We are a farm-services contractor. We fly, maintain and repair our own spraying machines from several depots.
We need an agricultural spraying drone with six rotors, run from a battery.

1. Quantity: 600 a year.
2. It carries 10.5 kg of spray liquid in an 11 L tank. Take-off mass may not exceed 27 kg.
3. It hovers for 10 minutes on one charge. Loaded, it can pull at least 1.4 times its take-off weight, to recover from gusts.
4. It sprays at least 4 L/min through standard 110° flat fan nozzles of size 015, which our depots stock. Nothing may drip after shut-off.
5. Ready to fly, with rotors turning, it stays inside a 2.2 m square.
6. For transport it packs down by hand, without tools or loose parts, into a space 1.5 m long, 1.3 m wide and 0.75 m high. It travels over farm tracks.
7. It stands on stubble with at least 80 mm of clear height beneath it, between its points of support.
8. One person makes it ready for the next flight in about a minute, without tools, even if liquid is left on board.
9. It works outdoors from 0 to 40 °C, amid its own spray. The body that holds the electronics meets IP65.
10. Our depots change a damaged blade, arm, rotor drive or leg with hand tools and without soldering.
11. The pilot gets a forward picture, and can tell nose from tail at dusk.
12. The maker is a plastics moulder with a light-metal shop. Its mould tools have no slanted slides, and it cannot mould thick solid sections.

**Design reasoning**

Positions are measured from the centre of the aircraft, with the nose forward.

**What the rotors and the frame must carry**

1. **Thrust.** 27 kg weighs 265 N, so each rotor hovers at 44 N. I size the frame for 118 N at every rotor at once. That is 65 N m at the root of the longest arm (118 N × 0.552 m).

2. **Six 610 mm propellers.** A 2.2 m square would allow six discs of about 700 mm with similar gaps. I stay at 610 mm, which leaves 89 mm between the closest discs and a span of 1.93 m. Smaller discs would need more power for the same thrust, and the battery has none to spare.

3. **Direct drive.** 3.2 kW in a hover is 533 W per rotor. At 4,000 rpm that is at most 1.27 N m (533 / 419 rad/s), against a motor rated at 1.3 N m and 3 N m peak. A reducer would allow a smaller motor, but adds gears to seal and service. Two 6900 bearings carry a 10 mm shaft. A washer under the lower one passes the thrust through it to the motor base.

**A body that the tank can drop through**

4. **Two pods on two beams.** A single moulded tub would need a large tool and would put a floor where the tank should hang. Stacked plates would leave the electronics open to spray. I use a front and a rear pod in PA6-GF30, joined by two 25 × 45 × 2 mm aluminium box beams. With full thrust on the three rear arms, each beam takes 70 N m at the pod's mouth: 70,000 / 3,077 mm³ = 23 MPa, or about 25 MPa at the first bolt holes.

5. **Tank in the middle, battery behind.** The tank rests on rubber angles on the beams, and its well hangs between them. The battery stands 98 mm behind the centre, opposite the tank's forward bulk. Filling and charging in place would take too long, so both lift out. Two spring bolts, each pulled 7 mm, free the tank. Its outlet elbow shuts when the hose is pulled. The battery slides down two rails onto its plug and is held by a latch.

**Arms that fold past each other**

6. **Folding, not plug-off, arms.** Plug-off arms are loose parts and put power contacts in the spray. Each arm folds 102° on a 5 mm pin. An M36 × 1.5 sleeve closes over two half pipes, and its cone draws them together.

7. **Staggered roots.** The front side arms sit 46 mm lower than the rear ones and dip as they fold, so the rear arms close above them. Lined clips hold all four. The two end arms fold down and a little aside, and their lamps pass about 27 mm above flat ground. Friction washers hold them with 2 N m, which gives way to a fore-and-aft jolt of about half a g. So for the road a hook-and-loop strap, looped fast to the nearest leg, draws each end arm onto its fold stop. In flight it is wound up on the leg.

8. **Carbon tubes, 30 × 27 mm.** At the screw holes near its root the moment is 53 N m: 53,000 / 773 mm³ = 69 MPa, even without help from the tongue inside. Four M4 screws hold each root. The most loaded, on the end arms with their turned screw pattern, see about 1.2 kN (48 N m / 39 mm), so they thread into metal plates, not into the moulding.

**Blades within the moulding limits**

9. **A ring round a bush.** A solid root would be too thick to mould. The blade's eye is a 26 mm ring, 12 mm deep, round a 16 mm aluminium bush. I estimate a pull of 2.5 kN at 6,200 rpm. Over two 5 × 12 mm sections that is 21 MPa on average. With lift and bending the peak is estimated at about 60 MPa. The blades pivot, so they fold for transport.

**Sealed, cooled drives**

10. Each speed controller lies on a thermal pad on a finned die-cast tray under its motor. One rubber moulding seals the housing's split, the cable gland and the lamp. Ten slots in the bell cap draw air through the windings. A screw through the tray enters a hole in the tube and sets the drive's angle.

**Liquid under the rotors**

11. A boom across the body would be in the way of folding and ground clearance. Four sprayers hang under the side arms instead, with two nozzles each. The pump is rated at 5 L/min at 3.5 bar, and a diaphragm valve above each nozzle stops drips. A 12 mm hose runs from tank to flow meter and pump, and 8 mm hoses run out to the arms.

**Current and signals**

12. The 44.4 V, 14 Ah pack feeds the rear power board. A trunk in the left beam feeds the front board, and signals run through the right beam. Arm leads plug in, and heavy leads end in ring lugs at the boards. Sleeves protect the arm leads at the folds. The compass stands about 100 mm above the front power board, away from its current. The front lamp is white and the other five are amber.

**Making, at 600 a year**

- Pods, clips, leg fittings, nozzle holders and blades: injection moulded in PA6-GF30. Draft and even walls shape them, and accurate holes are drilled afterwards. The pods' 1° draft leans the rotors by 1°.
- Covers, nose panel and louvres: moulded in ASA, for sunlight.
- Tank: rotationally moulded HDPE, 3 mm thick, with turned necks welded on.
- Arm roots, motor mounts and trays: die cast in A380. Only the roots' cone, lap face and pin hole are machined, besides the trays' drilled holes.
- Tongues, sleeves, motor bases, bell caps and hubs: turned or milled 6061.
- Sprayer forks: forged and drilled, because their slanted sockets would need slanted slides.
- Shelf, divider, bracket and plates: laser-cut sheet. Legs, skids and stems: sawn tube.
- Bought: motors, controllers, bearings, carbon tubes, battery, pump, valves, nozzles, camera, arm straps and avionics.

**Assembly and service**

1. Push the beams into both pods, then bolt on the leg sockets and legs, slip on the arm straps and fit the skids.
2. Fit the shelf, divider, tank pads, clips and arm roots.
3. Pin the tongues, add the sleeves and bond the tubes.
4. Build each drive on the bench and clamp it to its tube.
5. Fit boards, avionics and leads, then pump and sprayers.
6. Close the covers, fit the propellers, drop in the tank, connect the hoses and drop in the battery.

A damaged arm is unplugged inside its pod and freed at its fold pin. Motor and controller are soldered together, so a depot changes the drive as a unit.

**Check against the brief**

One change called for below isn't in the model yet: it still has the heavier pieces.

- Payload and mass: **missed on the present estimate**. The budget is 16.5 kg dry, which leaves exactly 10.5 kg. Adding up the pieces and wiring gives about 17.8 kg, which leaves 9.2 kg. Before release the pieces must lose 1.3 kg (17.8 − 16.5); if they can't, I must ask the buyer whether 9.2 kg a flight will do.
- 11 L tank: met, with about 6.6 L in the well and 5 L above the beams.
- 10 minutes: to be tested. With pump and avionics it takes about 548 of the pack's 622 Wh, so the reserve is thin.
- 1.4 times the weight: to be tested, above all on a nearly empty pack; about 1.6 on paper. Total current is held to 150 A against 74 A in a hover, and thrust follows power to the two-thirds.
- 4 L/min: to be tested after the losses in valves and hoses. The eight nozzles are the depots' 110° size 015, and pass 4 L/min at about 2.2 bar. No drip: to be tested.
- 2.2 m square: met, 1.93 × 1.88 m.
- Packed size: met. It stays under 1.4 × 1.2 m however the side arms' blades lie, and is 0.64 m high. No tools or loose parts: met, as everything is worked by hand, the sleeves stay on their tubes and the straps on their legs.
- Farm tracks: to be tested, with the straps closed. A jolt of 3 g turns an end arm with about 12 N m, six times what its friction holds. The strap pulls at least 0.2 m from the fold pin, so it carries up to 60 N (12 / 0.2) and is rated for 200 N. The side arms' clips grip by their rubber lips; whether these hold in the same jolt isn't shown, and their pull-out force must be worked out before release.
- 80 mm clear height: met between the skids, about 100 mm under the rear crossbar's ends.
- One-minute turnround: to be tested.
- IP65 and 0 to 40 °C: to be tested. The front wing plates rely on a hand-laid silicone bead.
- Depot repair without soldering: met for blade and leg, which are held by screws alone. To be tested for arm and complete drive, as the new leads and their plugs must be drawn through tongue, root and grommet.
- Forward picture, and nose from tail: camera and lamp colours are fitted; range at dusk to be tested.
- Weak spots: the blade eyes, and a corner behind the rear pod's side arm seats, estimated at up to 55 MPa. Both need load tests.

design.py (build123d, millimetres) builds the pieces and their assembly, and ends with product, the parts list, where each made piece names the folder of its shop programs. Its other words: bodies: what moves as one, the first standing still; joins: how the copies of a body hold; joints: a tree, each at 0 in the pose drawn; stops: copies that meet at the end of a range; order: each copy with the way it comes from, and how far; show: about six seconds of the product at work; carries: the load of its use; yearly: how many are made in a year; spec: the ratings, loads, sizes and flows of such a product; drives: what moves each axis; tools: tool points with their payload; balances: it walks, flies, swims or balances; harnesses: wires and cables with their ends, holds and runs, cut to length; tolerances: datums, sizes and fits that matter, by piece. Part 1 of 4:

FILE: design.py
"""Agricultural spraying hexacopter, 11 L. The nose points to -y; the aircraft's left is +x."""
from collections import namedtuple
from functools import cache
from math import acos, atan, cos, hypot, pi, radians, sin, sqrt, tan

from build123d import *


Arm = namedtuple("Arm", "name rotor heading length height roll propeller")
Bore = namedtuple("Bore", "at along d depth kind", defaults=["drill"])
X, Y, Z = Vector(1, 0, 0), Vector(0, 1, 0), Vector(0, 0, 1)
SIDES = (1, -1)
CUT = Mode.SUBTRACT

# Shop sizes
DRAFT, FINE_DRAFT, CAST_DRAFT = 1, 0.5, 2
WALL, SKIN, RIB, SHEET = 3, 2.5, 2, 1.5
COVE, SKIN_COVE, ROOT_COVE = WALL / 2, SKIN / 2, 0.8  # radii in the mouldings' inside corners
M3_CLEAR, M3_WIDE, M3_LOOSE, M4_CLEAR = 3.4, 3.9, 4, 4.5
SMALL_PILOT = 2.3  # for 2.9 tapping screws
TUBE_PLAY = 0.25  # of a drawn tube in a moulded socket
DRIVER_D = 7  # lets a tapping screw's head and its driver through
INSERT_D, INSERT_L, INSERT_HOLE_L, BOSS_D = 4, 5, 7, 8  # M3 heat-set insert

# Body. Its heights count from the underside of the beam sockets.
KEEL = 395
BEAM_X, BEAM_W, BEAM_H, BEAM_WALL, BEAM_L = 100.5, 25, 45, 2, 290
BEAM_Z, BEAM_TOP = WALL + BEAM_H / 2, WALL + BEAM_H
LEG_Y = (-120, 86)
BEAM_Y = sum(LEG_Y) / 2
BOLT_X, BOLT_PITCH, BOLT_SEAT_D = 107, 36, 7.6
SPACER_D, SPACER_WALL, SPACER_L = 7, 1, BEAM_H - 2 * BEAM_WALL - 0.1  # keeps a bolt from crushing the beam
SOCKET_W, SOCKET_MOUTH, SOCKET_PLAY = 34, -93, 0.5
RAIL_W, RAIL_LEAD, BUNG_L, BUNG_BORES = 9, 3, 5, (12.4, 3.6)
WINDOW_D, WINDOW_Z, WINDOW_L = 20, 35.5, (6.5, 42)  # cable way at the front and rear end of a beam
NOSE = [(0, -295), (74, -287)]
FRONT_SIDE = [(112, -200), (120, -163)]
FRONT_BACK = FRONT_SIDE[1][1]
FRONT_CORNER_X, FRONT_FLOOR, FRONT_TOP, CORNER_R = 84, 15, 110, 7
RIM_Z, RIM_SLOPE = 72, 19
WING_TOP, WING_SPAN, RELIEF_Y = 69, (-27, 34), -238
WING_SETBACK = 1.2  # of the pod's wall above a wing, from the pod's outline
WING_SCREWS = [(-14.5, -22.5), (-14.5, 29.5)]  # from the arm's seat: along the arm, across it
CHEEK_Y, CHEEK_IN, CHEEK_OUT, RECESS_Y, FOOT_END = 60, 82.5, 118.5, 136, 133.5
REAR_FLOOR, REAR_TOP, REAR_SPAN, CROTCH_Y = 20, 113, (-32, 26), 108
REAR_FLANK, TAIL_HALF = (76, 214), 38
REAR_LUGS = [(122, 98), (60, 230.5)]
PILLAR_X, PILLAR_Y = 30, 147.5
SOCKET_CELLS = [(-163.8, -146), (-144, -121), (-119, -96)]
FRONT_RIBS = (8, 60), [(-234, 93.5), (-209, 104.5), (-194, 64)]  # lengthwise and across
REAR_RIBS = [(14, 239), (46, 233), (72, 214)], [(176, 109)]
CHEEK_RIBS, CHEEK_RIB_T = (79, 93), 2.8
# Full-height webs lead each rear arm's moment into the walls of the battery bay and across the pod
SEAT_WALL, WEB_T, CROSS_WEB, TAIL_WEB_X = 4.4, 3.8, [(60, 210.5), (72, 222.5)], 34.5
WING_WEBS = [((134, 124), (84, 137)), ((112, 176), (81, 138))]
GASKET_T, GASKET_GAP, GASKET_W = 2.4, 1.6, 4  # closed-cell EPDM foam, squeezed by a third
GATE_RELIEF = 0.7  # at the tail the rear gasket stands back from the gate marks of pod and cover
DECK_Y, DECK_HOLES, DECK_SIZE = -211, (76, 68), (86, 78)
FRONT_BOARD, FRONT_BOARD_Z, BOARD_T = (136, 78), 28, 2
REAR_BOARD, REAR_BOARD_Y, REAR_BOARD_Z, REAR_BOARD_HOLES = (128, 50), 181, 31, (56, 40)
STANDOFFS = (15, 45, 80, 35)
LOW_DECK = FRONT_BOARD_Z + BOARD_T + STANDOFFS[0]
HIGH_DECK = LOW_DECK + SHEET + STANDOFFS[1]
TOP_DECK = HIGH_DECK + SHEET + STANDOFFS[3]  # the compass stands close under the cover, 100 above the power board
FLOOR_GROMMET, FLOOR_GROMMET_D = (79, -222), 15
AERIAL_AT, AERIAL_D, AERIAL_L, AERIAL_STUD, AERIAL_STUD_L = (76, -247), 10, 50, 6, 8
WING_PLUG, WING_PLUG_D = (-17, 3.5), 12  # from the arm's seat: along the arm, across it

# Covers
BONNET_Z, BONNET_SLOPE, BONNET_HALF, COVER_R = 124, 17, 76, 5
SHOULDER = [(76, -280, 120), (108, -196, 128), (76, -168, 151)]
SILL_T, SILL_Z = 2.4, 140  # the sealing wall under the bonnet, and the height at which it is so thick
TAIL_SCREW, TAIL_IN, TAIL_END, TAIL_H = (108, -153), 102, -106, 14
NOSE_FOOT, NOSE_RISE, NOSE_NOTCH, NOSE_SCREW, NOSE_LUG, NOSE_LUG_Z = 22, 22, 45, (42, 24), (52, -279.5), 110
LOUVRE_W, LOUVRE_H, LOUVRE_SLATS, LOUVRE_PITCH = 30, 50, 5, 9
SKIRT_H, HUMP_TOP, HUMP_LEAN, CHANNEL_W, CHANNEL_END = 11, 142, 32, 64, 208
HUMP = [(104, 143), (102, 174), (68, 208), (32, 234)]
REAR_DECK = REAR_TOP + GASKET_GAP + SKIRT_H

# Battery bay
DIVIDER, DIVIDER_T, DIVIDER_Z, DIVIDER_HOLES, SLOT = (226, 60), 2, 81, (201, 36), (34, 9)
SHELF_Z, SHELF_TOP, SHELF_Y, SHELF_W, SHELF_PITCH, SHELF_SCREW_Z, BEND_R = -85, 24, 95, 58, 36, 14, 2
BATTERY, BATTERY_Y, BATTERY_LID, HANDLE_TOP = (156, 72, 205), 98, 26, 60
# A rail on each cheek runs in a flared groove of the pack, and the shelf's legs and lips centre its foot before the plug is reached
GUIDE_Y, GUIDE_T, GUIDE_GRIP, GUIDE_FOOT, GUIDE_PLAY, GUIDE_FLARE = 93, 4, 4, 30, 0.3, (5, 25)
LIP_W, LIP_H, LIP_FLARE = 100, 18, 5
PLUG_Y, PLUG, PLUG_TOP, PLUG_PLAY, PLUG_LEAD = 165, (40, 18), 22, 0.6, 1.2  # the pack's contacts float in its pocket
BEAK_END, BEAK_TOP = 182, 166
LATCH_W, LATCH_T, LATCH_H, LATCH_FOOT, LATCH_SCREW = 24, 2.5, 56, 21, (6.5, 14.5)
LATCH_BARB, LATCH_GAP, LATCH_OVERTRAVEL, LATCH_RAMP = 2.2, 0.1, 0.7, 25
LATCH_FOOT_T, LATCH_STOP = 4, (6.2, 9.5)  # a post behind the arm keeps a finger from overbending it

# Tank
TANK_WALL, TANK_R, TANK_BLEND, TANK_DRAFT = 3, 9, 1.5, 1.2
TANK_HALF, TANK_NOSE = 100, [(84, -160), (100, -105)]
PAD_Y, PAD_T, PAD_W, PAD_H, TANK_PLAY = (-56, 46), 3, 16, 36, 0.5  # rubber angles on the beams carry and centre the tank
LEDGE_Z, WELL_FRONT, TANK_BACK = BEAM_TOP + PAD_T, -98, 55
TANK_HEAD = [(-160, 84), (-86, BEAM_TOP + 24), (-60, LEDGE_Z), (TANK_BACK, LEDGE_Z), (TANK_BACK, 163), (20, 197), (-100, 203), (-160, 183)]
WELL_HALF, WELL = 84, [(WELL_FRONT, -232), (-25, -240), (TANK_BACK, -236), (TANK_BACK, 100), (WELL_FRONT, 100)]
TANK_STOP_X, TANK_STOP_T = 68, 3.6  # a rib on each front beam socket stops the well
CATCH_Y, CATCH_DROP, CATCH_HOLES, CATCH_BODY = -74, 16, 24, (-14.5, 7.5)  # a spring bolt under each beam holds the tank down
CATCH_PIN, CATCH_STROKE, CATCH_SOCKET = 6, 7, (8, 7)
LEVEL_TICK, WELL_DIMPLE = (33, 96), (28, -190)  # on both flanks: y and z
FILLER_AT, FILLER_TILT, FILLER_GRIP_D = (0, -120, 221), 14, 88
VENT_AT, SIDE_CAP_AT, OUTLET_AT = (0, -6, 227), (112, 8, 156), (0, -25, -259)
SEAL_T, SEAL_GAP, CAP_LAND, VENT_D = 2, 1.7, 0.3, 6  # each seal is buttoned into its cap behind the crests of the thread
Neck = namedtuple("Neck", "d pitch length bore spigot stub skirt seal")
FILLER_NECK, SMALL_NECK = Neck(68, 4, 15, 50, 56, 66, 16, (66, 58)), Neck(33, 3, 12, 21, 26, 36, 12, (32, 22))

END_ROLL = -110  # the end arms fold down and a little aside, so that their lamps pass 27 above the ground
# Arms: rotor centre, heading, length from the seat, height of the seat, roll of the fold, angle of the propeller
ARMS = [
    Arm("front", (0, -671), -90, 407, 74, END_ROLL, -3),
    Arm("front left", (636, -358), -17, 521, 35, -10, 69),
    Arm("rear left", (636, 358), 22, 552, 81, 180, 110),
    Arm("rear", (0, 649), 90, 407, 74, END_ROLL, 3),
    Arm("rear right", (-636, 358), 158, 552, 81, 0, 72),
    Arm("front right", (-636, -358), 197, 521, 35, 190, 110),
]
SPRAY_ARMS, STEM_LEAN = (1, 2, 4, 5), 14
TUBE_D, TUBE_BORE, TUBE_START, TUBE_END = 30, 27, 52, -42

# Fold. X runs along the arm from the pin, and the arm folds toward +Y.
FOLD, PIN_Y, PIN_D, PIN_L, FOLD_WASHER = 102, 21, 5, 60, 1
BRAKE_D, BRAKE_GAP = 12, 1.4  # disc springs press a fibre washer on each side of the ear with 500 N, and brake the fold with 2 N m
EAR_BACK, EAR_FRONT, EAR_OUT, EAR_HALF, EAR_BEVEL = 5, 9, 8, 14, 2.5
STOP_X = EAR_FRONT * cos(radians(FOLD)) - EAR_OUT * sin(radians(FOLD))
SEAT_X = STOP_X - 4.5
ROOT_Y, ROOT_H, ROOT_R, ROOT_BORE, ROOT_SCREWS = (-20, 29), 61, 7, 24, (24, 47)
ROOT_CORES = [(-14.4, 8.5, 6), (-15.6, 0, 4.6), (-14.4, -8.5, 6)]
PILOT_D, PILOT_L, FORK_FLOOR, FORK_HALF = 25.6, 1.8, 1.2, EAR_HALF + FOLD_WASHER + BRAKE_GAP + 0.18
LOCK_D, LOCK_PITCH, LOCK_THREAD, RELIEF_D, LAP_END = 36, 1.5, (12, 23), 33.6, 38  # M36 x 1.5
LOCK_NOSE = [(15.7, LAP_END), (16.9, 26), (16.9, 24.1), (LOCK_D / 2, LOCK_THREAD[1])]
ROOT_PIPE = [*LOCK_NOSE[:3], (17.1, LOCK_THREAD[1]), (17.1, EAR_FRONT)]  # runs inside the crests of the sleeve's thread
LOCK_ROOT = [(LOCK_D / 2, LOCK_THREAD[0]), (RELIEF_D / 2, LOCK_THREAD[0]), (RELIEF_D / 2, EAR_FRONT)]
TONGUE_END, TONGUE_BORE, TONGUE_FLATS, TUBE_SCREW_X, LAP_GAP, EAR_RELIEF, FLANK_R = 94, 20, 37.5, 86, 0.5, 2.5, 6
SPIGOT = [(12.7, TONGUE_END), (TUBE_BORE / 2 - 0.05, TONGUE_END - 1), (TUBE_BORE / 2 - 0.05, TUBE_START), (TUBE_D / 2, TUBE_START), (TUBE_D / 2, LAP_END)]
SLEEVE_OUT = [(19.8, 10.5), (20.5, 11.2), (20.5, 39), (17, 50)]  # its cone seats 1.5 before its mouth meets the root
SLEEVE_THREAD_END, SLEEVE_TRAVEL = 21.5, 30
SLEEVE_RELIEF = [(18.2, SLEEVE_THREAD_END), (18.2, 26)]
SLEEVE_CONE = [(16.9, 26), (15.15, 43.5), (15.15, 50)]
NUT_PLATE, NUT_PLATE_T, GROMMET_D = (36, 57), 5, 22
# The front arm's nut plate spans the nose wall and takes the arm's moment to the pod's corners: down from the arm's axis, and across
BULKHEAD, BULKHEAD_SCREWS = ((-30, 36), (-76, 76)), [(down, s * 70) for down in (-24, 30) for s in SIDES]

# Drive. Z is the shaft, and heights count from the arm's axis.
MOUNT_X, MOUNT_W, MOUNT_H, TRAY_H, CAST_WALL, SPLIT = (-44, 36), 42, 19, 20, 2.5, 0.5
CLAMP_START, CLAMP_OD, LUG_D, LUG_H = -76, 35, 9, 5
CLAMP_LUG_X, CLAMP_LUG_Y, CLAMP_PITCH, END_LUG = -61.5, 21, 15, (29, 24.5)
MOUNT_SCREWS = [(x, s * y) for x, y in (*((CLAMP_LUG_X + k * CLAMP_PITCH / 2, CLAMP_LUG_Y) for k in SIDES), END_LUG) for s in SIDES]
KEY_X, KEY_D, KEY_FACE = -66, 4, 19.5  # a screw through the tray stands in a hole of the tube, and clocks and keeps the drive
THROAT_D, THROAT_X, GLAND_D, BEAD_T, BEAD_W, BEAD_SQUEEZE = 25, TUBE_END + 0.8, 15, 1.25, 1.6, (0.2, 0.5)  # the housing's seal
HOOD, HOOD_X, HOOD_H = (22, 24), -48, 38
FINS, FIN_PITCH, FIN_H, FIN_L = 5, 7, 4, 54
MOTOR_D, BASE_FLOOR, BASE_RIM, BASE_PILOT, POST_D, POST_TOP = 68, 24, 30, 17, 26, 52
BASE_SCREWS, PHASE_X, PHASE_D, MOAT = (28, 24), 23.5, 12, (15, 32)
BEARING_BORE, BEARING_D, BEARING_W, BEARING_Z, LAND_D = 10, 22, 6, (19, 46), 20  # 6900
STATOR_D, STATOR_Z, STATOR_H, SLOTS, POLES = 62, 34, 15, 24, 28
YOKE_Z, YOKE_BORE, MAGNET_BORE = (31, 56), 65.6, 62.6
BELL_UNDER, BELL_RIM, BELL_TOP, BELL_CROWN_D, REGISTER_D, REGISTER_H = 53.5, 58.5, 62, 58, 13, 2
# Slots in the bell cap are a radial fan: air enters the base, passes the windings and leaves under the crown
FAN_SLOTS, FAN_SLOT_W, FAN_R, FAN_THROAT_D, FAN_GAP = 10, 8, (17, 30.5), 48, 2
AIR_D, AIR_R, AIR_PITCH = 9, 25.5, 26
SHAFT_PRESS, SHAFT_TAP, SHAFT_DRILL, RETAINER_T = 0.03, 12, 15, 1.6
SEAT_R = (BEARING_D - 0.01) / 2  # 22 K7
BASE_LOW = [(POST_D / 2 - 0.5, BASE_PILOT), (POST_D / 2, BASE_PILOT + 0.5), (POST_D / 2, MOUNT_H), (MOTOR_D / 2 - 4, MOUNT_H), (MOTOR_D / 2, MOUNT_H + 4)]
BASE_HIGH = [(POST_D / 2 - 0.5, POST_TOP), (POST_D / 2, POST_TOP - 0.5), (POST_D / 2, STATOR_Z), (MOAT[0], STATOR_Z), (MOAT[0], BASE_RIM),
             (MOTOR_D / 2 - 0.4, BASE_RIM), (MOTOR_D / 2, BASE_RIM - 0.4)]
BASE_BORE = [(SEAT_R + 0.3, POST_TOP), (SEAT_R, POST_TOP - 0.3), (SEAT_R, BEARING_Z[1]), (LAND_D / 2, BEARING_Z[1]),
             (LAND_D / 2, BEARING_Z[0] + BEARING_W), (SEAT_R, BEARING_Z[0] + BEARING_W), (SEAT_R, BASE_PILOT + 0.3), (SEAT_R + 0.3, BASE_PILOT)]
BELL_LOW = [(YOKE_BORE / 2 - 0.5, BELL_UNDER), (YOKE_BORE / 2 - 0.03, BELL_UNDER + 0.5), (YOKE_BORE / 2 - 0.03, YOKE_Z[1]), (MOTOR_D / 2, YOKE_Z[1])]
BELL_HIGH = [(BELL_CROWN_D / 2 - 0.5, BELL_TOP), (BELL_CROWN_D / 2, BELL_TOP - 0.5), (BELL_CROWN_D / 2, BELL_RIM), (MOTOR_D / 2 - 0.6, BELL_RIM), (MOTOR_D / 2, BELL_RIM - 0.6)]
ESC, ESC_X, ESC_HOLES, ESC_TAP, ESC_PAD = (40, 34, 25), -16, 24, 7, 0.5  # screwed to the finned tray on a thermal pad
TRAY_FLOOR, BREATHER_X = CAST_WALL - TRAY_H, 24
ESC_FOOT, ESC_SCREWS = TRAY_FLOOR + ESC_PAD, [(ESC_X + s * ESC_HOLES / 2, 0) for s in SIDES]
LAMP_D, LAMP_L, LAMP_NECK, LAMP_NECK_L, LAMP_BOARD_D, LAMP_BOARD_Z, LENS_D = 33, 13, 24, 5, 26, 2.5, 28
LAMP_BORE, LAMP_EARS, LAMP_EAR_L = LAMP_NECK + 4 * SPLIT, (38, 14), 10
LENS_PLAY = 0.4  # room for the glue and the lens's gate mark
LOOP_X, LOOP_W, LOOP_H, LOOP_WIRE, LOOP_R, LOOP_GRIP = 29, 13, 24, 2, 4, 3.5

# 24 inch propeller: radius, leading edge, trailing edge, thickness, share of the helix angle
PROP_PITCH, PIVOT_R, PIVOT_D, EYE_D, EYE_T, BLADE_WASHER = 224, 22, 6, 26, 12, 1.6
BLADE = [(40, 12, -12, 4.6, 0), (56, 12, -15, 4.6, 0.3), (112, 17, -37, 4.2, 1), (200, 13, -27, 3.2, 1), (290, 9, -18, 2.2, 1), (305, 1, -17, 1.8, 1)]
BUSH_D, NECK_T = 16, 4.8  # the eye is a deep ring round a large moulded-in bush, so that no section is too thick to mould
BLADE_STATIONS, BLADE_LAND, CAMBER = 18, 0.9, 0.035
HUB_T, HUB_D, HUB_END_D, HUB_CIRCLE, HUB_SINK, STRAP_T = 8, 34, 18, 24, (6, 3.2), 2.5
PIVOT_L, PIVOT_THREAD, WAVE_GAP = 22, 5, 1.8  # a wave spring in the gap gives each blade its friction
BLADE_Z = BELL_TOP + HUB_T + WAVE_GAP + BLADE_WASHER + EYE_T / 2
STRAP_Z = BLADE_Z + EYE_T / 2 + BLADE_WASHER
PIVOT_SINK = PIVOT_L - (STRAP_Z + STRAP_T - BELL_TOP - HUB_T)  # the shoulder stands in hub and strap, which share a blade's pull of 2.5 kN

# Landing gear. Clamps: collar bore, socket bore, the socket's floor, its mouth
SKID_X, SKID_Y, LEG_LEAN, LEG_D, BAR_D, GEAR_WALL = 202, (-318, 302), 14, 16, 14, 1.5
FOAM_D, FOAM_BORE, FOAM_L, BAR_Z, LAMP_CLAMP_Z = 32, 15, 145, (149, 116), 343
ARM_STRAP_D, ARM_STRAP_W, ARM_STRAP_Z = 40, 20, (115, 150)  # wound up on the front right and the rear left leg, which the end arms fold toward
Clamp = namedtuple("Clamp", "run branch floor mouth")
SKID_TEE, SKID_TEE_L = Clamp(LEG_D, LEG_D, 9.5, 30), 36
LEG_COLLAR, BAR_END = Clamp(LEG_D, 0, 0, 0), Clamp(0, BAR_D, 10.5, 29)
CAMERA_CLAMP = Clamp(BAR_D, BAR_D, 9.5, 24)
STEM_CLAMP = Clamp(TUBE_D, BAR_D, 17.5, 34)
COLLAR_L, SLIT, EAR_T, EAR_L, LUG_TIP, CROSS_SCREW = 23, 1.6, 3.5, 10, -3.8, 7
SHOE, SHOE_T, SHOE_FLOOR, SHOE_MOUTH = (26, 48), 4, 5, 32
LEG_RUN = (KEEL - FOAM_D / 2) / cos(radians(LEG_LEAN))
LEG_L = LEG_RUN - SKID_TEE.floor - SHOE_FLOOR
CLIP_W, CLIP_BAR, CLIP_BORE, CLIP_FOOT, CLIP_STRUT, CLIP_PITCH = 12, 3.5, 36.4, 44, 18, 18
CLIP_JAW, CLIP_MOUTH = [(-3, 20.6), (7, 20.8), (15, 22.4)], [(0, 16.7), (8, 16.7), (25, 21.5)]  # halves, from the tube's centre toward the mouth
LINER_BORE, LINER_FLARE, LINER_MOUTH = 30.4, 10, [(0, 13.5), (7.5, 13.5), (13.5, 22), (25, 22)]  # rubber lips 3 narrower than the tube

# Spraying
STEM_X, STEM_DROP, BRANCH_D, BRANCH_DIP, BRANCH_RUN = -92, 120, 11, 17, 74
FORK_STEM, FORK_BRANCH, FORK_INLET, INLET_LEAN, INLET_D = (8, 22), (12, 24), (24, 33), 42, 10
HOLDER_SOCKET, HOLDER_D, HOLDER_TOP, HOLDER_L, PASSAGE, BOND = (7.5, 17), 13, 12, 20, 5, 0.1
HOLDER_PINS, HOLDER_STOCK = (6.1, 9.8), 0.2  # the core pins, and what they leave for the drill in the socket
VALVE_L, VALVE_KNOB, VALVE_THREAD, NOZZLE_THREAD = 23, (10, 0, -10), 12, 8
PORT_SEAL_T, PORT_SEAL_GAP = 1.5, 1.2  # a rubber washer under each screwed fitting
HOSE_D, HOSE_RING_X, HOSE_DROP, RING_W, RING_T = 8, -300, 26, 6, 1.5
PUMP_AT, PUMP_HOLES, PUMP_AXIS = (20, -213, FRONT_FLOOR), (16, 56), -25
TEE_X, TEE_Y, TEE_Z, TEE_REACH, TEE_LUG = 128, -166, FRONT_FLOOR + PUMP_AXIS, 20, (20, 11)
PUMP_OUT_X, PUMP_IN, PUMP_IN_WAY = -36, (-60, 20, -39), Vector(-1, 1, 0).normalized()
PUMP_BOSS_L, PUMP_STEM_L = 12, 6
METER_DROP, METER_L, METER_HOLES = 36, 56, 68
P_CLIP_Z, P_CLIP_Y, P_CLIP_REACH, P_CLIP_T = (12, 42), 74, 11, 1.5
OUTLET_DROP, OUTLET_TURN, FITTING_H, FITTING_THREAD = 14, 205, 4, 6.5

# Avionics: length, width and height of each case
CONTROLLER, POWER_MODULE, RECEIVER, SATELLITE_D = (60, 38, 16), (52, 32, 13), (50, 32, 12), 38
POLE_PITCH = 14
BARE_D = 7.5  # the circle round each mounting hole of a power board that is free of copper on all layers
TERMINAL_D, TERMINAL_H, TERMINAL_HOLE, LUG_T = 10, 5, 7, 1  # the heavy leads are bolted on by ring lugs

# Where the sockets and the terminals (plus, minus) stand on the power boards
FRONT_SOCKETS = {"J2": (-56, -20), "J3": (56, 13), "J4": (-56, 13), "J5": (56, -2), "J6": (-56, -3), "J7": (56, 27)}
REAR_SOCKETS = {"J1": (8, 19), "J2": (26, 2), "J3": (-10, 2), "J4": (-46, 2), "J6": (-6, 19), "J7": (-17, 19), "J8": (-39, 19), "J9": (-54, 19)}
FRONT_TRUNK, REAR_TRUNK, BATTERY_POLES = [(52, -15), (52, -31)], [(52, 0), (52, 16)], [(52, -16), (-52, -16)]


def slope(angle):
    return tan(radians(angle))


def facing(at, out, x_dir=None):
    """A place whose Z points along out."""
    return Plane(origin=at, z_dir=out, x_dir=x_dir).location


def spot(place, *point):
    return (place * Pos(*point)).position


def way(place, direction=Z):
    return spot(place, direction) - place.position


def level(z):
    return Plane.XY.offset(z)


def corners(size, centre=(0, 0)):
    return [(centre[0] + a * size[0] / 2, centre[1] + b * size[1] / 2) for a in SIDES for b in SIDES]


def both_sides(half):
    """A whole outline from its +x half."""
    return [*half, *((-x, y) for x, y in reversed(half) if x)]


def anticlockwise(points):
    area = sum(a[0] * b[1] - a[1] * b[0] for a, b in zip(points, [*points[1:], points[0]]))
    return list(points) if area > 0 else list(points)[::-1]


def inset(points, by):
    """The polygon with every side moved inward."""
    ring = [Vector(p) for p in anticlockwise(points)]
    normals = [Z.cross(b - a).normalized() for a, b in zip(ring, ring[1:] + ring[:1])]
    moved = [p + (m + n) * (by / (1 + m.dot(n))) for p, m, n in zip(ring, normals[-1:] + normals, normals)]
    return [(p.X, p.Y) for p in moved]


def outline(points, plane=Plane.XY, r=0):
    with BuildSketch(plane) as sketch:
        Polygon(*anticlockwise(points), align=None)
        if r:
            fillet(sketch.vertices(), r)
    return sketch.sketch


def oblong(size, centre=(0, 0), plane=Plane.XY, r=0):
    a, b, c, d = corners(size, centre)
    return outline([a, b, d, c], plane, r)


def between(xs, ys, plane=Plane.XY, r=0):
    return oblong((abs(xs[1] - xs[0]), abs(ys[1] - ys[0])), (sum(xs) / 2, sum(ys) / 2), plane, r)


def disc(d, plane=Plane.XY, bore=0):
    with BuildSketch(plane) as sketch:
        Circle(d / 2)
        if bore:
            Circle(bore / 2, mode=CUT)
    return sketch.sketch


def hexagon(flats, plane=Plane.XY):
    with BuildSketch(plane) as sketch:
        RegularPolygon(flats / 2, 6, major_radius=False)
    return sketch.sketch


def drafted(sketch, amount, angle, mode=Mode.ADD):
    """Extrudes a sketch, and drafts the sides so that it narrows on the way."""
    solids = []
    for face in sketch.faces():
        run = face.normal_at() * amount
        prism = Solid.extrude(face, run)
        sides = [f for f in prism.faces() if abs(f.normal_at().dot(run.normalized())) < 0.5]
        solids.append(prism.draft(sides, Plane(origin=face.center(), z_dir=run), angle))
    return add(solids, mode=mode)


def peg(at, along, d, length, taper=0):
    plane = Plane(origin=at, z_dir=along)
    return Solid.make_cone(d / 2, d / 2 - length * slope(taper), length, plane) if taper else Solid.make_cylinder(d / 2, length, plane)


def rod(at, along, d, length, taper=0, mode=Mode.ADD):
    """Adds a round boss to the piece being built, or cuts a round hole."""
    add(peg(at, along, d, length, taper), mode=mode)


def rods(points, z, along, d, length, taper=0, mode=Mode.ADD):
    """The same at each point of a pattern."""
    add([peg((x, y, z), along, d, length, taper) for x, y in points], mode=mode)


def turned(profile, axis=Axis.Z, mode=Mode.ADD):
    """Revolves (radius, station) points about Z or X."""
    sketch = outline(profile, Plane.XZ) if axis == Axis.Z else outline([(s, r) for r, s in profile])
    revolve(sketch, axis, mode=mode)


def drill(bores):
    """Cuts holes; a blind one ends in the drill's point."""
    points = [Solid.make_cone(b.d / 2, 0, 0.3 * b.d, Plane(Vector(b.at) + b.along * b.depth, z_dir=b.along)) for b in bores if b.kind == "blind"]
    for cutters in filter(None, ([peg(*bore[:4]) for bore in bores], points)):
        add(cutters, mode=CUT)


def under(places, d, depth, start=0, kind="drill"):
    """The holes under screw heads."""
    return [Bore(spot(p, 0, 0, -start), -way(p), d, depth, kind) for p in places]


def bounded(planes, wall):
    """What lies on the +x side and a wall's thickness behind all the planes."""
    with BuildPart() as body:
        Box(400, 800, 800, align=(Align.MIN, Align.CENTER, Align.CENTER))
        for plane in planes:
            split(bisect_by=plane.offset(-wall), keep=Keep.BOTTOM)
    return body.part


def faceted(planes, wall, r):
    """The same with rounded edges, and mirrored."""
    with BuildPart() as body:
        add(bounded(planes, wall))
        fillet([e for e in body.edges() if e.center().X > 0.01], r - wall)
        mirror(about=Plane.YZ)
    return body.part


def creases(part, hollow=False):
    """The edges at which two faces meet at an angle, or only the hollow ones."""
    sides = {}
    for face in part.faces():
        for edge in face.edges():
            sides.setdefault(edge, []).append(face.normal_at(edge @ 0.5))
    return [e for e, n in sides.items() if n[0].get_angle(n[-1]) > 5 and (not hollow or part.is_inside(e @ 0.5 + (n[0] - n[-1]).normalized()))]


def coved(room, r=COVE):
    """A room that is open at the top, with its other edges rounded."""
    top = room.bounding_box().max.Z - 0.01
    with BuildPart() as body:
        add(room)
        if hollow := creases(body.part, hollow=True):
            fillet(hollow, r + WALL)
        fillet([e for e in creases(body.part) if e.center().Z < top], r)
    return body.part


def tube(d, bore, length, bores=()):
    with BuildPart() as part:
        extrude(disc(d, bore=bore), length)
        drill(bores)
    return part.part


# Frames of the body and the arms
BODY = Pos(0, 0, KEEL)
RIM = Plane(Pos(0, FRONT_BACK, RIM_Z) * Rot(-RIM_SLOPE, 0, 0))
FLIP = Rot(180, 0, 0)


def seat(arm):
    """Where an arm's root bears on the drafted wall of its pod."""
    reach = arm.length * cos(radians(DRAFT))
    return Pos(*arm.rotor, arm.height) * Rot(0, 0, arm.heading) * Pos(-reach, 0, 0) * Rot(0, DRAFT, 0)


def hinge(arm):
    return seat(arm) * Rot(arm.roll, 0, 0) * Pos(-SEAT_X, 0, 0)


def wall_point(arm, across, top, along=0):
    """A point in plan on the wall that carries an arm, at the height top."""
    p = spot(seat(arm), along, across, (top - arm.height) / cos(radians(DRAFT)))
    return p.X, p.Y


def on_rim(x, y, lift=0):
    return Vector(x, y, RIM_Z + (FRONT_BACK - y) * slope(RIM_SLOPE) + lift / cos(radians(RIM_SLOPE)))


def leg_x(z):
    return SKID_X - (z - FOAM_D / 2) * slope(LEG_LEAN)


def socket_face(side, y, z, out=1):
    """A place on the outer or inner wall of a beam socket, with Y up the wall."""
    half, top = (SOCKET_W / 2, WING_TOP) if y < 0 else ((CHEEK_OUT - CHEEK_IN) / 2, REAR_TOP)
    x = BEAM_X + out * (half - (top - z) * slope(DRAFT))
    return facing((side * x, y, z), (side * out, 0, -slope(DRAFT)), (0, side * out, 0))


def stowed(arm, y, fold=FOLD):
    """Where a folded left arm crosses the plane of its clip: out from the clip's foot, and up."""
    folded = hinge(arm) * Pos(0, PIN_Y, 0) * Rot(0, 0, fold) * Pos(0, -PIN_Y, 0)
    centre = spot(folded, (y - folded.position.Y) / way(folded, X).Y, 0, 0)
    local = spot(socket_face(1, y, BEAM_Z).inverse(), centre)
    return local.Z, local.Y


def root_bores(arms):
    screws = [Bore(spot(hinge(a), SEAT_X, y, z), -way(hinge(a), X), M4_CLEAR, WALL + 2) for a in arms for y, z in corners(ROOT_SCREWS)]
    return screws + [Bore(seat(a).position, -way(seat(a), X), PILOT_D + 0.4, WALL + 2) for a in arms]


FRONT_ARMS, REAR_ARMS = [ARMS[k] for k in (0, 1, 5)], ARMS[2:5]
FRONT_PLAN = both_sides([(FRONT_CORNER_X, wall_point(ARMS[0], 0, FRONT_TOP)[1]), *FRONT_SIDE])
REAR_PLAN = both_sides([(CHEEK_IN, RECESS_Y), (CHEEK_IN, CHEEK_Y), (CHEEK_OUT, CHEEK_Y), (CHEEK_OUT, CROTCH_Y),
                        *(wall_point(ARMS[2], across, REAR_TOP) for across in REAR_SPAN), REAR_FLANK, (TAIL_HALF, wall_point(ARMS[3], 0, REAR_TOP)[1])])
DECK_POSTS, REAR_POSTS = corners(DECK_HOLES, (0, DECK_Y)), corners(REAR_BOARD_HOLES, (0, REAR_BOARD_Y))
PILLARS, PILLAR_FOOT = both_sides([(PILLAR_X, PILLAR_Y)]), REAR_TOP - STANDOFFS[2]
BRACKET_POSTS, BRACKET_TOP = PILLARS + REAR_POSTS[::2], REAR_TOP + STRAP_T
TAIL_Z = on_rim(0, FRONT_BACK, GASKET_GAP).Z
WING_HOLE, *WING_BOSSES = (wall_point(ARMS[1], across, WING_TOP, along) for along, across in (WING_PLUG, *WING_SCREWS))
DIVIDER_FACE = facing((0, CHEEK_Y + (REAR_TOP - DIVIDER_Z) * slope(DRAFT), DIVIDER_Z), (0, -1, -slope(DRAFT)), X)
BEAM_BOLTS = [Pos(s * BOLT_X, y + k * BOLT_PITCH / 2, BEAM_TOP + WALL) for y in LEG_Y for s in SIDES for k in SIDES]
CLIP_SEATS = [socket_face(s, y, BEAM_Z) * Pos(0, k * CLIP_PITCH / 2, 0) for y in LEG_Y for s in SIDES for k in SIDES]
SHELF_SEATS = [socket_face(s, SHELF_Y + k * SHELF_PITCH / 2, SHELF_SCREW_Z, -1) for s in SIDES for k in SIDES]
DIVIDER_SEATS = [DIVIDER_FACE * Pos(x, y, 0) for x, y in corners(DIVIDER_HOLES)]
NOSE_SEATS = [seat(ARMS[0]) * facing((0, s * NOSE_SCREW[0], NOSE_SCREW[1]), X) for s in SIDES]
BULKHEAD_SEATS = [seat(ARMS[0]) * facing((0, across, -down), X) for down, across in BULKHEAD_SCREWS]
TEE_SEATS = [Pos(s * (TEE_X - TEE_LUG[0]), TEE_Y + TEE_LUG[1], 0) * FLIP for s in SIDES]
P_CLIP_SEATS = [*(facing((s * (BEAM_X + BEAM_W / 2), BEAM_Y, P_CLIP_Z[0]), X * s, Y * s) for s in SIDES), *(socket_face(s, P_CLIP_Y, P_CLIP_Z[1]) for s in SIDES)]
METER_SEATS = [Pos(-BEAM_X, BEAM_Y + k * METER_HOLES / 2, WALL) * FLIP for k in SIDES]
CATCHES = [Pos(s * BEAM_X, CATCH_Y, WALL) * Rot(0, 0, 90 - 90 * s) for s in SIDES]
CATCH_SEATS = [p * Pos(0, k * CATCH_HOLES / 2, 0) * FLIP for p in CATCHES for k in SIDES]
LATCH_SEATS = [Pos(s * LATCH_SCREW[0], BEAK_END + LATCH_SCREW[1], REAR_DECK) for s in SIDES]
BEAMS = [Pos(BEAM_X, BEAM_Y, BEAM_Z), Pos(-BEAM_X, BEAM_Y, BEAM_Z) * Rot(0, 0, 180)]
FILLER = Pos(FILLER_AT) * Rot(FILLER_TILT, 0, 0)
NECKS = [Pos(VENT_AT), facing(SIDE_CAP_AT, X), Pos(OUTLET_AT) * FLIP]


# Body
def wing_plan(side, top, margin=0, into_pod=0, face=0):
    """The wing that carries a front side arm, grown by margin at its sides and by face at the seat, as far as into_pod inside the pod's outline."""
    (x1, y1), (x2, y2) = FRONT_SIDE
    pod = both_sides([FRONT_PLAN[0], (x1, y1), (2 * x2 - x1, 2 * y2 - y1)])
    ends = (WING_SPAN[0] - margin, WING_SPAN[1] + margin)
    points = [wall_point(ARMS[1], ends[k], WING_TOP, along) for k, along in ((0, -60), (0, face), (1, face), (1, -60))]
    with BuildSketch(level(top)) as sketch:
        add(outline([(side * x, y) for x, y in points], r=0 if margin else 4))
        add(outline(inset(pod, into_pod)), mode=CUT)
    return sketch.sketch


def wing_room():
    """The left wing's hollow, with the bosses for its plate."""
    with BuildPart() as room:
        drafted(wing_plan(1, WING_TOP, -WALL, 0.9, -SEAT_WALL), WALL - WING_TOP, DRAFT)
        rods(WING_BOSSES, WALL, Z, 6.4, WING_TOP - WALL, FINE_DRAFT, CUT)
    return coved(room.part, SKIN_COVE)


def wing_relief():
    """Above the wings and sockets the wall leans inward, so that the cavity leaves it"""
    with BuildPart() as relief:
        drafted(between((-200, 200), (RELIEF_Y, 0), level(WING_TOP)), 60, -WALL)
        drafted(outline(inset(FRONT_PLAN, WING_SETBACK), level(WING_TOP), CORNER_R - WING_SETBACK), 60, FINE_DRAFT, mode=CUT)
    return relief.part


def beam_socket(side, mouth):
    """The room for a beam's end, and the cable window behind it."""
    inward = 1 if mouth > 0 else -1
    depth = BEAM_L / 2 + SOCKET_PLAY - abs(mouth - BEAM_Y)
    plane = Plane((side * BEAM_X, mouth, BEAM_Z), x_dir=X * -inward, z_dir=Y * inward)
    grown, tight = 2 * depth * slope(FINE_DRAFT) + SOCKET_PLAY, (BEAM_H + SOCKET_PLAY) / 2
    rail = [(0, tight + 1), (0, (BEAM_H + grown) / 2), (RAIL_LEAD, tight), (depth, tight), (depth, tight + 1)]
    with BuildPart() as room:
        drafted(oblong((BEAM_W + grown, BEAM_H + grown), plane=plane), depth, FINE_DRAFT)
        fillet(room.edges().group_by(Axis.Y)[1], COVE)
        fillet(room.faces().sort_by(Axis.Y, reverse=inward > 0)[0].edges(), ROOT_COVE)
        for k in SIDES:  # rails that the bolts clamp the beam between
            extrude(outline([(mouth + inward * y, BEAM_Z + k * z) for y, z in rail], Plane.YZ.offset(side * BOLT_X)), RAIL_W / 2, both=True, mode=CUT)
        rod((side * BEAM_X, mouth + inward * depth, WINDOW_Z), Y * inward, WINDOW_D, WINDOW_L[inward > 0], DRAFT)
    return room.part


def insert_bosses(points, foot, top):
    rods(points, foot, Z, BOSS_D + 0.4, top - foot, DRAFT)
    rods(points, top, -Z, INSERT_D, top - foot, mode=CUT)


def ribs(spans, foot, top):
    add([drafted(between(xs, ys, level(foot)), top - foot, FINE_DRAFT, mode=Mode.PRIVATE) for xs, ys in spans])


def wall_face(a, b, z, back, lean):
    """The face of a wall that runs from a to b with a room on its left; at the height z it stands back from that line."""
    a, b = Vector(*a, z), Vector(*b, z)
    out = (b - a).cross(Z).normalized()
    return Plane(origin=a - out * back, z_dir=out - Z * slope(lean))


def web_faces(a, b, foot=REAR_FLOOR + WALL, thickness=WEB_T):
    """The left and the right face of a web."""
    return [wall_face(*ends, foot, thickness / 2, FINE_DRAFT) for ends in ((a, b), (b, a))]


def cell(faces, floor, corner=()):
    """A room of the rear pod between faces; corner: two more, which stand out into it."""
    with BuildPart() as room:
        add(bounded([*faces, level(floor).reverse(), level(REAR_TOP)], 0))
        if corner:
            add(bounded([face.reverse() for face in corner], 0), mode=CUT)
        mirror(about=Plane.YZ)
    return room.part


@cache
def rear_rooms():
    """What the walls, webs and beam sockets of the rear pod leave hollow."""
    floor, shelf = REAR_FLOOR + WALL, BEAM_TOP + WALL
    walls = zip(REAR_PLAN[-1:] + REAR_PLAN, REAR_PLAN, [WALL] * 5 + [SEAT_WALL, WALL, WALL, SEAT_WALL])
    bay, inner, front, outer, crotch, wing, flank, quarter, tail = (wall_face(a, b, REAR_TOP, t, DRAFT) for a, b, t in walls)
    (first_aft, first_fore), (second_aft, second_fore) = (web_faces((CHEEK_IN, y), (CHEEK_OUT, y), shelf, CHEEK_RIB_T) for y in CHEEK_RIBS)
    (lead_fore, lead_aft), (trail_out, trail_in) = (web_faces(*ends) for ends in WING_WEBS)
    (cross_aft, cross_fore), (knee_aft, knee_fore) = web_faces((0, CROSS_WEB[0][1]), CROSS_WEB[0]), web_faces(*CROSS_WEB)
    keel_in, keel_out = web_faces((TAIL_WEB_X, CROSS_WEB[0][1]), (TAIL_WEB_X, REAR_PLAN[7][1]))
    socket_end = wall_face((CHEEK_IN, FOOT_END), (CHEEK_OUT, FOOT_END), floor, -SKIN, FINE_DRAFT)
    socket_side = wall_face((CHEEK_OUT, FOOT_END), (CHEEK_OUT, CHEEK_Y), floor, -1.5, DRAFT)
    rooms = [cell([inner, front, outer, first_fore], shelf), cell([inner, first_aft, outer, second_fore], shelf),
             cell([inner, second_aft, lead_fore], shelf, [outer, crotch]), cell([bay, trail_in, flank, quarter], floor, [cross_fore, knee_fore]),
             cell([keel_out, cross_aft, knee_aft, quarter], floor), cell([cross_aft, keel_in, tail], floor)]
    wedges = [cell(faces, floor) for faces in ([socket_side, crotch, lead_fore], [lead_aft, wing, trail_out], [inner, socket_end, lead_fore])]
    return [*map(coved, rooms), *(coved(wedge, ROOT_COVE) for wedge in wedges)]  # a full cove would fill a wedge's tip, and sink


def about(middle, width=RIB):
    return middle - width / 2, middle + width / 2


FRONT_POD_BORES = [*root_bores(FRONT_ARMS), *(Bore(spot(seat(a), -16, 0, 0), -way(seat(a), X), 22, 22) for a in FRONT_ARMS[1:]),
                   *under(BEAM_BOLTS[:4], M4_CLEAR, BEAM_TOP + WALL + 2), *under(CLIP_SEATS[:4], M3_WIDE, 6),
                   *under(NOSE_SEATS + TEE_SEATS, M3_CLEAR, 5), *under(BULKHEAD_SEATS, M4_CLEAR, WALL + 2)]
WEB_BORES = [Bore(seat(a).position, -way(seat(a) * Rot(0, 0, turn), X), WINDOW_D, 40) for a, turn in zip(REAR_ARMS, (-30, 0, 30))]  # for the arms' leads
REAR_POD_BORES = [*root_bores(REAR_ARMS), *WEB_BORES, *under(BEAM_BOLTS[4:], M4_CLEAR, BEAM_TOP + WALL + 2), *under(CLIP_SEATS[4:], M3_WIDE, 6),
                  *under(SHELF_SEATS, M4_CLEAR, 6), *under(DIVIDER_SEATS + P_CLIP_SEATS[2:], M3_CLEAR, 5.5)]


@cache
def make_front_pod(drilled=True):
    floor, stop = FRONT_FLOOR + WALL, WELL_FRONT + TANK_STOP_X * slope(TANK_DRAFT) - TANK_PLAY
    wing = wing_room()
    with BuildPart() as part:
        drafted(outline(FRONT_PLAN, level(FRONT_TOP), CORNER_R), FRONT_FLOOR - FRONT_TOP, DRAFT)
        for s in SIDES:
            drafted(wing_plan(s, WING_TOP, into_pod=5), -WING_TOP, DRAFT)
            drafted(between(about(s * BEAM_X, SOCKET_W), (FRONT_BACK - 4.5, SOCKET_MOUTH), level(WING_TOP)), -WING_TOP, DRAFT)
            drafted(between((s * TANK_STOP_X, s * BEAM_X), (stop - TANK_STOP_T, stop), level(WING_TOP)), -WING_TOP, FINE_DRAFT)
        add(coved(drafted(outline(inset(FRONT_PLAN, WALL), level(FRONT_TOP), CORNER_R - WALL), floor - FRONT_TOP, DRAFT, Mode.PRIVATE)), mode=CUT)
        add(wing_relief(), mode=CUT)
        fillet([e for e in creases(part.part, hollow=True) if abs((e % 0).Z) > 0.9 and FRONT_FLOOR < e.center().Z < WING_TOP], COVE)
        add([wing, wing.mirror(Plane.YZ)], mode=CUT)
        cells = [between(about(s * BEAM_X, SOCKET_W - 2 * WALL), ys, level(WING_TOP)) for s in SIDES for ys in SOCKET_CELLS]
        add(coved(drafted(Sketch(cells), BEAM_TOP + WALL - WING_TOP, DRAFT, Mode.PRIVATE)), mode=CUT)
        add([beam_socket(s, SOCKET_MOUTH) for s in SIDES], mode=CUT)
        extrude(outline([(y, on_rim(0, y).Z) for y in (NOSE[0][1], FRONT_BACK)] + [(FRONT_BACK, 130)], Plane.YZ), 160, both=True, mode=CUT)
        ribs([(about(s * x), (FRONT_PLAN[0][1] + 3.5, FRONT_BACK - 3.5)) for s in SIDES for x in FRONT_RIBS[0]], floor, floor + 4)
        ribs([((-half, half), about(y)) for y, half in FRONT_RIBS[1]], floor, floor + 4.5)
        rods(both_sides(WING_BOSSES), WING_TOP, -Z, SMALL_PILOT, 12, mode=CUT)
        insert_bosses(both_sides([TAIL_SCREW]), BEAM_TOP + WALL, TAIL_Z)
        insert_bosses(DECK_POSTS, floor, FRONT_BOARD_Z)
        rods(corners(PUMP_HOLES, PUMP_AT), floor, Z, BOSS_D + 0.4, INSERT_HOLE_L - 1, DRAFT)
        rods(corners(PUMP_HOLES, PUMP_AT), FRONT_FLOOR, Z, INSERT_D, INSERT_HOLE_L, mode=CUT)
        rods(both_sides([FLOOR_GROMMET]), floor, -Z, FLOOR_GROMMET_D, WALL, mode=CUT)
        rods(both_sides([AERIAL_AT]), floor, -Z, AERIAL_STUD + 0.4, WALL, mode=CUT)
        drill(FRONT_POD_BORES if drilled else [])
    return part.part


@cache
def make_rear_pod(drilled=True):
    floor = REAR_FLOOR + WALL
    with BuildPart() as belly:
        extrude(oblong((400, 600)), REAR_FLOOR)
        drafted(between(about(0, 2 * CHEEK_OUT - 2), (0, FOOT_END - 1.5), level(REAR_FLOOR)), -REAR_FLOOR, DRAFT, mode=CUT)
    with BuildPart() as part:
        drafted(outline(REAR_PLAN, level(REAR_TOP), 4), -REAR_TOP, DRAFT)
        rails = [between((s * (BATTERY[0] / 2 - GUIDE_GRIP), s * (CHEEK_IN + SKIN)), about(GUIDE_Y, GUIDE_T), level(REAR_TOP)) for s in SIDES]
        drafted(Sketch(rails), GUIDE_FOOT - REAR_TOP, FINE_DRAFT)
        fillet(creases(part.part, hollow=True), COVE)
        for room in (belly.part, *rear_rooms()):
            add(room, mode=CUT)
        add([peg(bolt.position, Z, BOLT_SEAT_D, COVE, -DRAFT) for bolt in BEAM_BOLTS[4:]], mode=CUT)
        add([beam_socket(s, CHEEK_Y) for s in SIDES], mode=CUT)
        rods(both_sides(REAR_LUGS), REAR_TOP, -Z, BOSS_D + 2, INSERT_HOLE_L + 2, DRAFT)
        ribs([(about(s * x), (RECESS_Y + 3, end)) for s in SIDES for x, end in REAR_RIBS[0]], floor, floor + 3)
        ribs([((-half, half), about(y)) for y, half in REAR_RIBS[1]], floor, floor + 3.5)
        insert_bosses(PILLARS, floor, PILLAR_FOOT)
        rods(both_sides(REAR_LUGS), REAR_TOP, -Z, INSERT_D, INSERT_HOLE_L, mode=CUT)
        insert_bosses(REAR_POSTS, floor, REAR_BOARD_Z)
        drill(REAR_POD_BORES if drilled else [])
    return part.part


def beam_bores():
    """The holes of both beams, so that one piece serves either side."""
    holes = [*under(BEAM_BOLTS, M4_CLEAR, BEAM_H + 2, WALL), *under(SHELF_SEATS, 4, 4, 2.5, "tap"),
             *under(CLIP_SEATS + TEE_SEATS + P_CLIP_SEATS[2:], 3, 4, 2.5, "tap"), *under(METER_SEATS + CATCH_SEATS + P_CLIP_SEATS[:1], 3, BEAM_WALL, kind="tap")]
    frames = [BEAMS[hole.at.X < 0].inverse() for hole in holes]
    found = {tuple(round(round(v, 3)) for v in spot(f, h.at)): h._replace(at=spot(f, h.at), along=way(f, h.along)) for f, h in zip(frames, holes)}
    return list(found.values())

@cache
def make_side_beam():
    with BuildPart() as part:
        with BuildSketch(Plane.XZ):
            RectangleRounded(BEAM_W, BEAM_H, COVE)
            Rectangle(BEAM_W - 2 * BEAM_WALL, BEAM_H - 2 * BEAM_WALL, mode=CUT)
        extrude(amount=BEAM_L / 2, both=True)
        drill(beam_bores())
    return part.part


@cache
def make_beam_spacer():
    return tube(SPACER_D, SPACER_D - 2 * SPACER_WALL, SPACER_L)


def cover_side(a, b, lean):
    """The plane that rises from the cover's rim between two corners, leaning inward."""
    start, end = on_rim(*a, GASKET_GAP), on_rim(*b, GASKET_GAP)
    out = (end - start).cross(Z).normalized()
    return Plane(origin=(start + end) / 2, z_dir=(end - start).cross(Z - out * slope(lean)))


def bonnet_planes():
    """The front cover's facets, and the shoulder and the step that are let into each side."""
    edge = [*NOSE, *FRONT_SIDE, (0, FRONT_BACK)]
    sides = [cover_side(a, b, lean) for a, b, lean in zip(edge, edge[1:], (6, 6, 4, 1.5))]
    top = Plane(origin=(*NOSE[0], BONNET_Z), z_dir=(slope(2), -slope(BONNET_SLOPE), 1))
    a, b, c = map(Vector, SHOULDER)
    shoulder = Plane(origin=a, z_dir=(b - a).cross(c - a))
    step = Plane(origin=(BONNET_HALF, c.Y, c.Z), z_dir=(1, -slope(6), slope(22)))
    return [*sides, top, Plane(origin=(0, 0, 50), z_dir=-Z)], [shoulder, step]


@cache
def bonnet():
    facets, notch = bonnet_planes()
    with BuildPart() as scoop:
        Box(600, 800, 600)
        for plane in notch:
            split(bisect_by=plane, keep=Keep.TOP)
        fillet(scoop.edges().sort_by_distance(SHOULDER[2])[0], SKIN_COVE)
    with BuildPart() as body:
        add(faceted(facets, 0, COVER_R))
        add([scoop.part, scoop.part.mirror(Plane.YZ)], mode=CUT)
    return body.part


def bonnet_rooms():
    """Under the shoulders and between the steps, ahead of the sealing wall and behind it."""
    facets, notch = bonnet_planes()
    sill = FRONT_PLAN[0][1] + GASKET_W / 2
    faces = [wall_face((0, sill), (s, sill), SILL_Z, SILL_T / 2 - SKIN, -FINE_DRAFT) for s in SIDES]
    rooms = []
    for bounds in ((roof, face) for face in faces for roof in notch):
        with BuildPart() as room:
            add(faceted(facets, SKIN, COVER_R))
            split(bisect_by=Plane.YZ)
            for plane in bounds:
                split(bisect_by=plane.offset(-SKIN), keep=Keep.BOTTOM)
            fillet([e for e in creases(room.part) if e.center().X > 0.01], ROOT_COVE)
            mirror(about=Plane.YZ)
        rooms.append(room.part)
    return rooms


@cache
def make_front_cover():
    with BuildPart() as room:
        for lobe in bonnet_rooms():
            add(lobe)
        for s in SIDES:
            rod((s * NOSE_LUG[0], NOSE_LUG[1], NOSE_LUG_Z), Z, BOSS_D, 25, -DRAFT, CUT)
    with BuildPart() as part:
        add(bonnet())
        add(room.part, mode=CUT)
        split(bisect_by=RIM.offset(GASKET_GAP), keep=Keep.TOP)
        for s in SIDES:
            rod((s * NOSE_LUG[0], NOSE_LUG[1], NOSE_LUG_Z), Z, BOSS_D, 6, -DRAFT)
            rod((s * NOSE_LUG[0], NOSE_LUG[1], NOSE_LUG_Z), Z, INSERT_D, 14, mode=CUT)
            edge, start = BEAM_X + SOCKET_W / 2, FRONT_BACK - 2.4
            drafted(between((s * TAIL_IN, s * edge), (start, TAIL_END), level(TAIL_Z)), TAIL_H, DRAFT)
            hollow = between((s * 90, s * (edge - SKIN)), (FRONT_BACK + 0.2, 0), level(TAIL_Z + TAIL_H))
            add(coved(drafted(hollow, SKIN - TAIL_H, DRAFT, Mode.PRIVATE), SKIN_COVE), mode=CUT)
            rod((s * TAIL_SCREW[0], TAIL_SCREW[1], TAIL_Z), Z, M3_LOOSE, SKIN, mode=CUT)
        ramp = [(FRONT_BACK + 6, TAIL_Z + TAIL_H), (TAIL_END, TAIL_Z + SKIN + 0.5), (TAIL_END, TAIL_Z + TAIL_H)]
        heel = [(FRONT_BACK, TAIL_Z), (FRONT_BACK - 5, TAIL_Z), (FRONT_BACK - 5, on_rim(0, FRONT_BACK - 5, GASKET_GAP).Z)]
        for side_view in (ramp, heel):
            extrude(outline(side_view, Plane.YZ), 130, both=True, mode=CUT)
    return part.part


def nose_body(wall=0, top=125):
    plan = both_sides([*NOSE, FRONT_SIDE[0]])
    with BuildPart() as body:
        drafted(outline(inset(plan, wall - (top - FRONT_TOP) * slope(DRAFT)), level(top), 8 - wall + (top - FRONT_TOP) * slope(DRAFT)), -top, DRAFT)
    return body.part


def nose_notch():
    plane = Plane(facing((0, NOSE[0][1] - 1, ARMS[0].height), Y, -X) * Rot(0, 0, -90 - END_ROLL))
    with BuildPart() as notch:
        drafted(between(about(0, NOSE_NOTCH), (-100, NOSE_NOTCH / 2), plane, NOSE_NOTCH / 2 - 1), 12, -DRAFT)
    return notch.part


NOSE_SILL, NOSE_HEEL = (Plane(origin=(*wall_point(ARMS[0], 0, z), z), z_dir=(0, slope(rise), 1)) for z, rise in ((NOSE_FOOT, NOSE_RISE), (NOSE_FOOT + 1.5, 3)))
NOSE_BORES = [Bore((s * NOSE_LUG[0], NOSE_LUG[1], NOSE_LUG_Z), -Z, M3_CLEAR, 5) for s in SIDES]


@cache
def make_nose_panel(drilled=True):
    with BuildPart() as room:
        add(nose_body(SKIN))
        for s, place in zip(SIDES, NOSE_SEATS):  # screw bosses and the cover's lugs
            rod(spot(place, 0, 0, -1), way(place), 6, 40, -2, CUT)
            root = Plane((s * NOSE_LUG[0], NOSE_LUG[1] - 12, NOSE_LUG_Z - SKIN / 2), x_dir=X, z_dir=Y)
            drafted(oblong((12, SKIN + 24 * slope(0.6)), plane=root), 12 + 5, 0.6, mode=CUT)
    with BuildPart() as part:
        add(nose_body())
        add(room.part, mode=CUT)
        split(bisect_by=Plane(NOSE_SEATS[0]), keep=Keep.TOP)
        split(bisect_by=RIM.offset(GASKET_GAP - 0.4), keep=Keep.BOTTOM)
        split(bisect_by=NOSE_SILL, keep=Keep.TOP)
        split(bisect_by=NOSE_HEEL, keep=Keep.TOP)  # a flat for the gate
        add(nose_notch(), mode=CUT)
        for place in NOSE_SEATS:
            rod(place.position, way(place), SMALL_PILOT + 0.15, 20, 1.2, CUT)
        drill(NOSE_BORES if drilled else [])
    return part.part


@cache
def make_louvre():
    w, h = LOUVRE_W / 2, LOUVRE_H / 2
    with BuildPart() as part:
        drafted(outline(both_sides([(w, -h), (w, h - 6), (w - 5, h)]), r=3), 4, 3)
        for k in range(LOUVRE_SLATS):
            drafted(oblong((LOUVRE_W - 7, LOUVRE_PITCH - 2.5), (0, (k - 2) * LOUVRE_PITCH - 1), level(4), 1.5), -2.5, 5, mode=CUT)
    return part.part


def rear_cover_body(wall):
    foot = REAR_TOP + GASKET_GAP
    with BuildPart() as hump:
        drafted(outline(inset(both_sides(HUMP), wall * slope(45 - HUMP_LEAN / 2)), level(REAR_DECK - wall), 16 - wall), HUMP_TOP - REAR_DECK, HUMP_LEAN)
        fillet(hump.edges().group_by(Axis.Z)[-1], 6 - wall)
        channel = between(about(0, CHANNEL_W + 2 * wall), (100, CHANNEL_END + wall), level(HUMP_TOP), 8 + wall)
        drafted(channel, -25, 8, mode=CUT)
        if wall:
            fillet([e for e in creases(hump.part) if e.center().Z > REAR_DECK], SKIN_COVE)
    with BuildPart() as body:
        drafted(outline(inset(REAR_PLAN, wall), level(foot), 4 - wall / 2), SKIRT_H - wall, 4)
        fillet(body.edges().group_by(Axis.Z)[-1], SKIN_COVE if wall else SKIN)
        add(hump.part)
        if not wall:
            fillet(creases(body.part, hollow=True), SKIN_COVE)
    return body.part


@cache
def make_rear_cover():
    with BuildPart() as part:
        add(rear_cover_body(0))
        for x, y in both_sides(REAR_LUGS):
            rod((x, y, REAR_TOP + GASKET_GAP), Z, BOSS_D + 2, SKIN, DRAFT)
            rod((x, y, REAR_TOP), Z, 6.6, GASKET_GAP)
            rod((x, y, REAR_TOP), Z, M3_LOOSE, 5, mode=CUT)
        add(rear_cover_body(SKIN), mode=CUT)
        extrude(oblong((PLUG[0] + 0.6, PLUG[1] + 0.6), (0, PLUG_Y), level(REAR_DECK), 5), -SKIN, mode=CUT)
        for place in LATCH_SEATS:
            rod(spot(place, 0, 0, -SKIN), -Z, BOSS_D - 0.6, REAR_DECK - SKIN - BRACKET_TOP, DRAFT)
            rod(place.position, -Z, M3_LOOSE, REAR_DECK - BRACKET_TOP, -FINE_DRAFT, CUT)
    return part.part


FRONT_GASKET = [(x, (y - FRONT_BACK) / cos(radians(RIM_SLOPE))) for x, y in inset(FRONT_PLAN, 0.3)]
REAR_GASKET = [(x, min(y, REAR_PLAN[7][1] - GATE_RELIEF)) for x, y in REAR_PLAN]


def gasket(plan, r):
    with BuildPart() as part:
        extrude(outline(plan, r=r), GASKET_T)
        extrude(outline(inset(plan, GASKET_W), r=r), GASKET_T, mode=CUT)
    return part.part


@cache
def make_front_gasket():
    return gasket(FRONT_GASKET, COVER_R)


@cache
def make_rear_gasket():
    return gasket(REAR_GASKET, COVER_R)


SOCKET_SEAL = [([v + 2 * lip for v in PLUG], 5 + lip) for lip in (5, -0.5)]  # its lip is stretched round the battery socket


@cache
def make_socket_seal():
    with BuildPart() as part:
        for (size, r), mode in zip(SOCKET_SEAL, (Mode.ADD, CUT)):
            extrude(oblong(size, r=r), SEAL_T, mode=mode)
    return part.part


@cache
def make_wing_plate():
    """It lies on the wing's rim and against the pod's wall, bedded in silicone, which is not drawn"""
    with BuildPart() as part:
        with BuildSketch():
            add(wing_plan(1, 0, into_pod=WING_SETBACK - BOND))
            with Locations(*WING_BOSSES):
                Circle(M3_CLEAR / 2, mode=CUT)
            with Locations(WING_HOLE):
                Circle(WING_PLUG_D / 2, mode=CUT)
        extrude(amount=SHEET)
    return part.part


@cache
def make_divider():
    with BuildPart() as part:
        with BuildSketch():
            RectangleRounded(*DIVIDER, 5)
            with GridLocations(56, 24, 3, 2):
                SlotOverall(*SLOT, mode=CUT)
            with Locations(*corners(DIVIDER_HOLES)):
                Circle(M3_WIDE / 2, mode=CUT)
        extrude(amount=DIVIDER_T)
    return part.part


def shelf_half(z):
    return socket_face(1, SHELF_Y, z, -1).position.X


def shelf_slots():
    with BuildSketch() as sketch:
        with GridLocations(22, 0, 6, 1):
            SlotOverall(*SLOT, rotation=90)
    return sketch.sketch


SHELF = Pos(0, SHELF_Y, SHELF_Z - SHEET)
# The outside of a leg and of each lip, from the floor up; the legs close in on the pack below the pod
SHELF_LEG = [(BATTERY[0] / 2 + SHEET + 0.1, 0), *((shelf_half(z), z - SHELF.position.Z) for z in (-4, SHELF_TOP))]
SHELF_LIPS = [[(BATTERY_Y - SHELF_Y + s * (BATTERY[1] / 2 + SHEET + z * slope(LIP_FLARE)), z) for z in (0, LIP_H)] for s in SIDES]
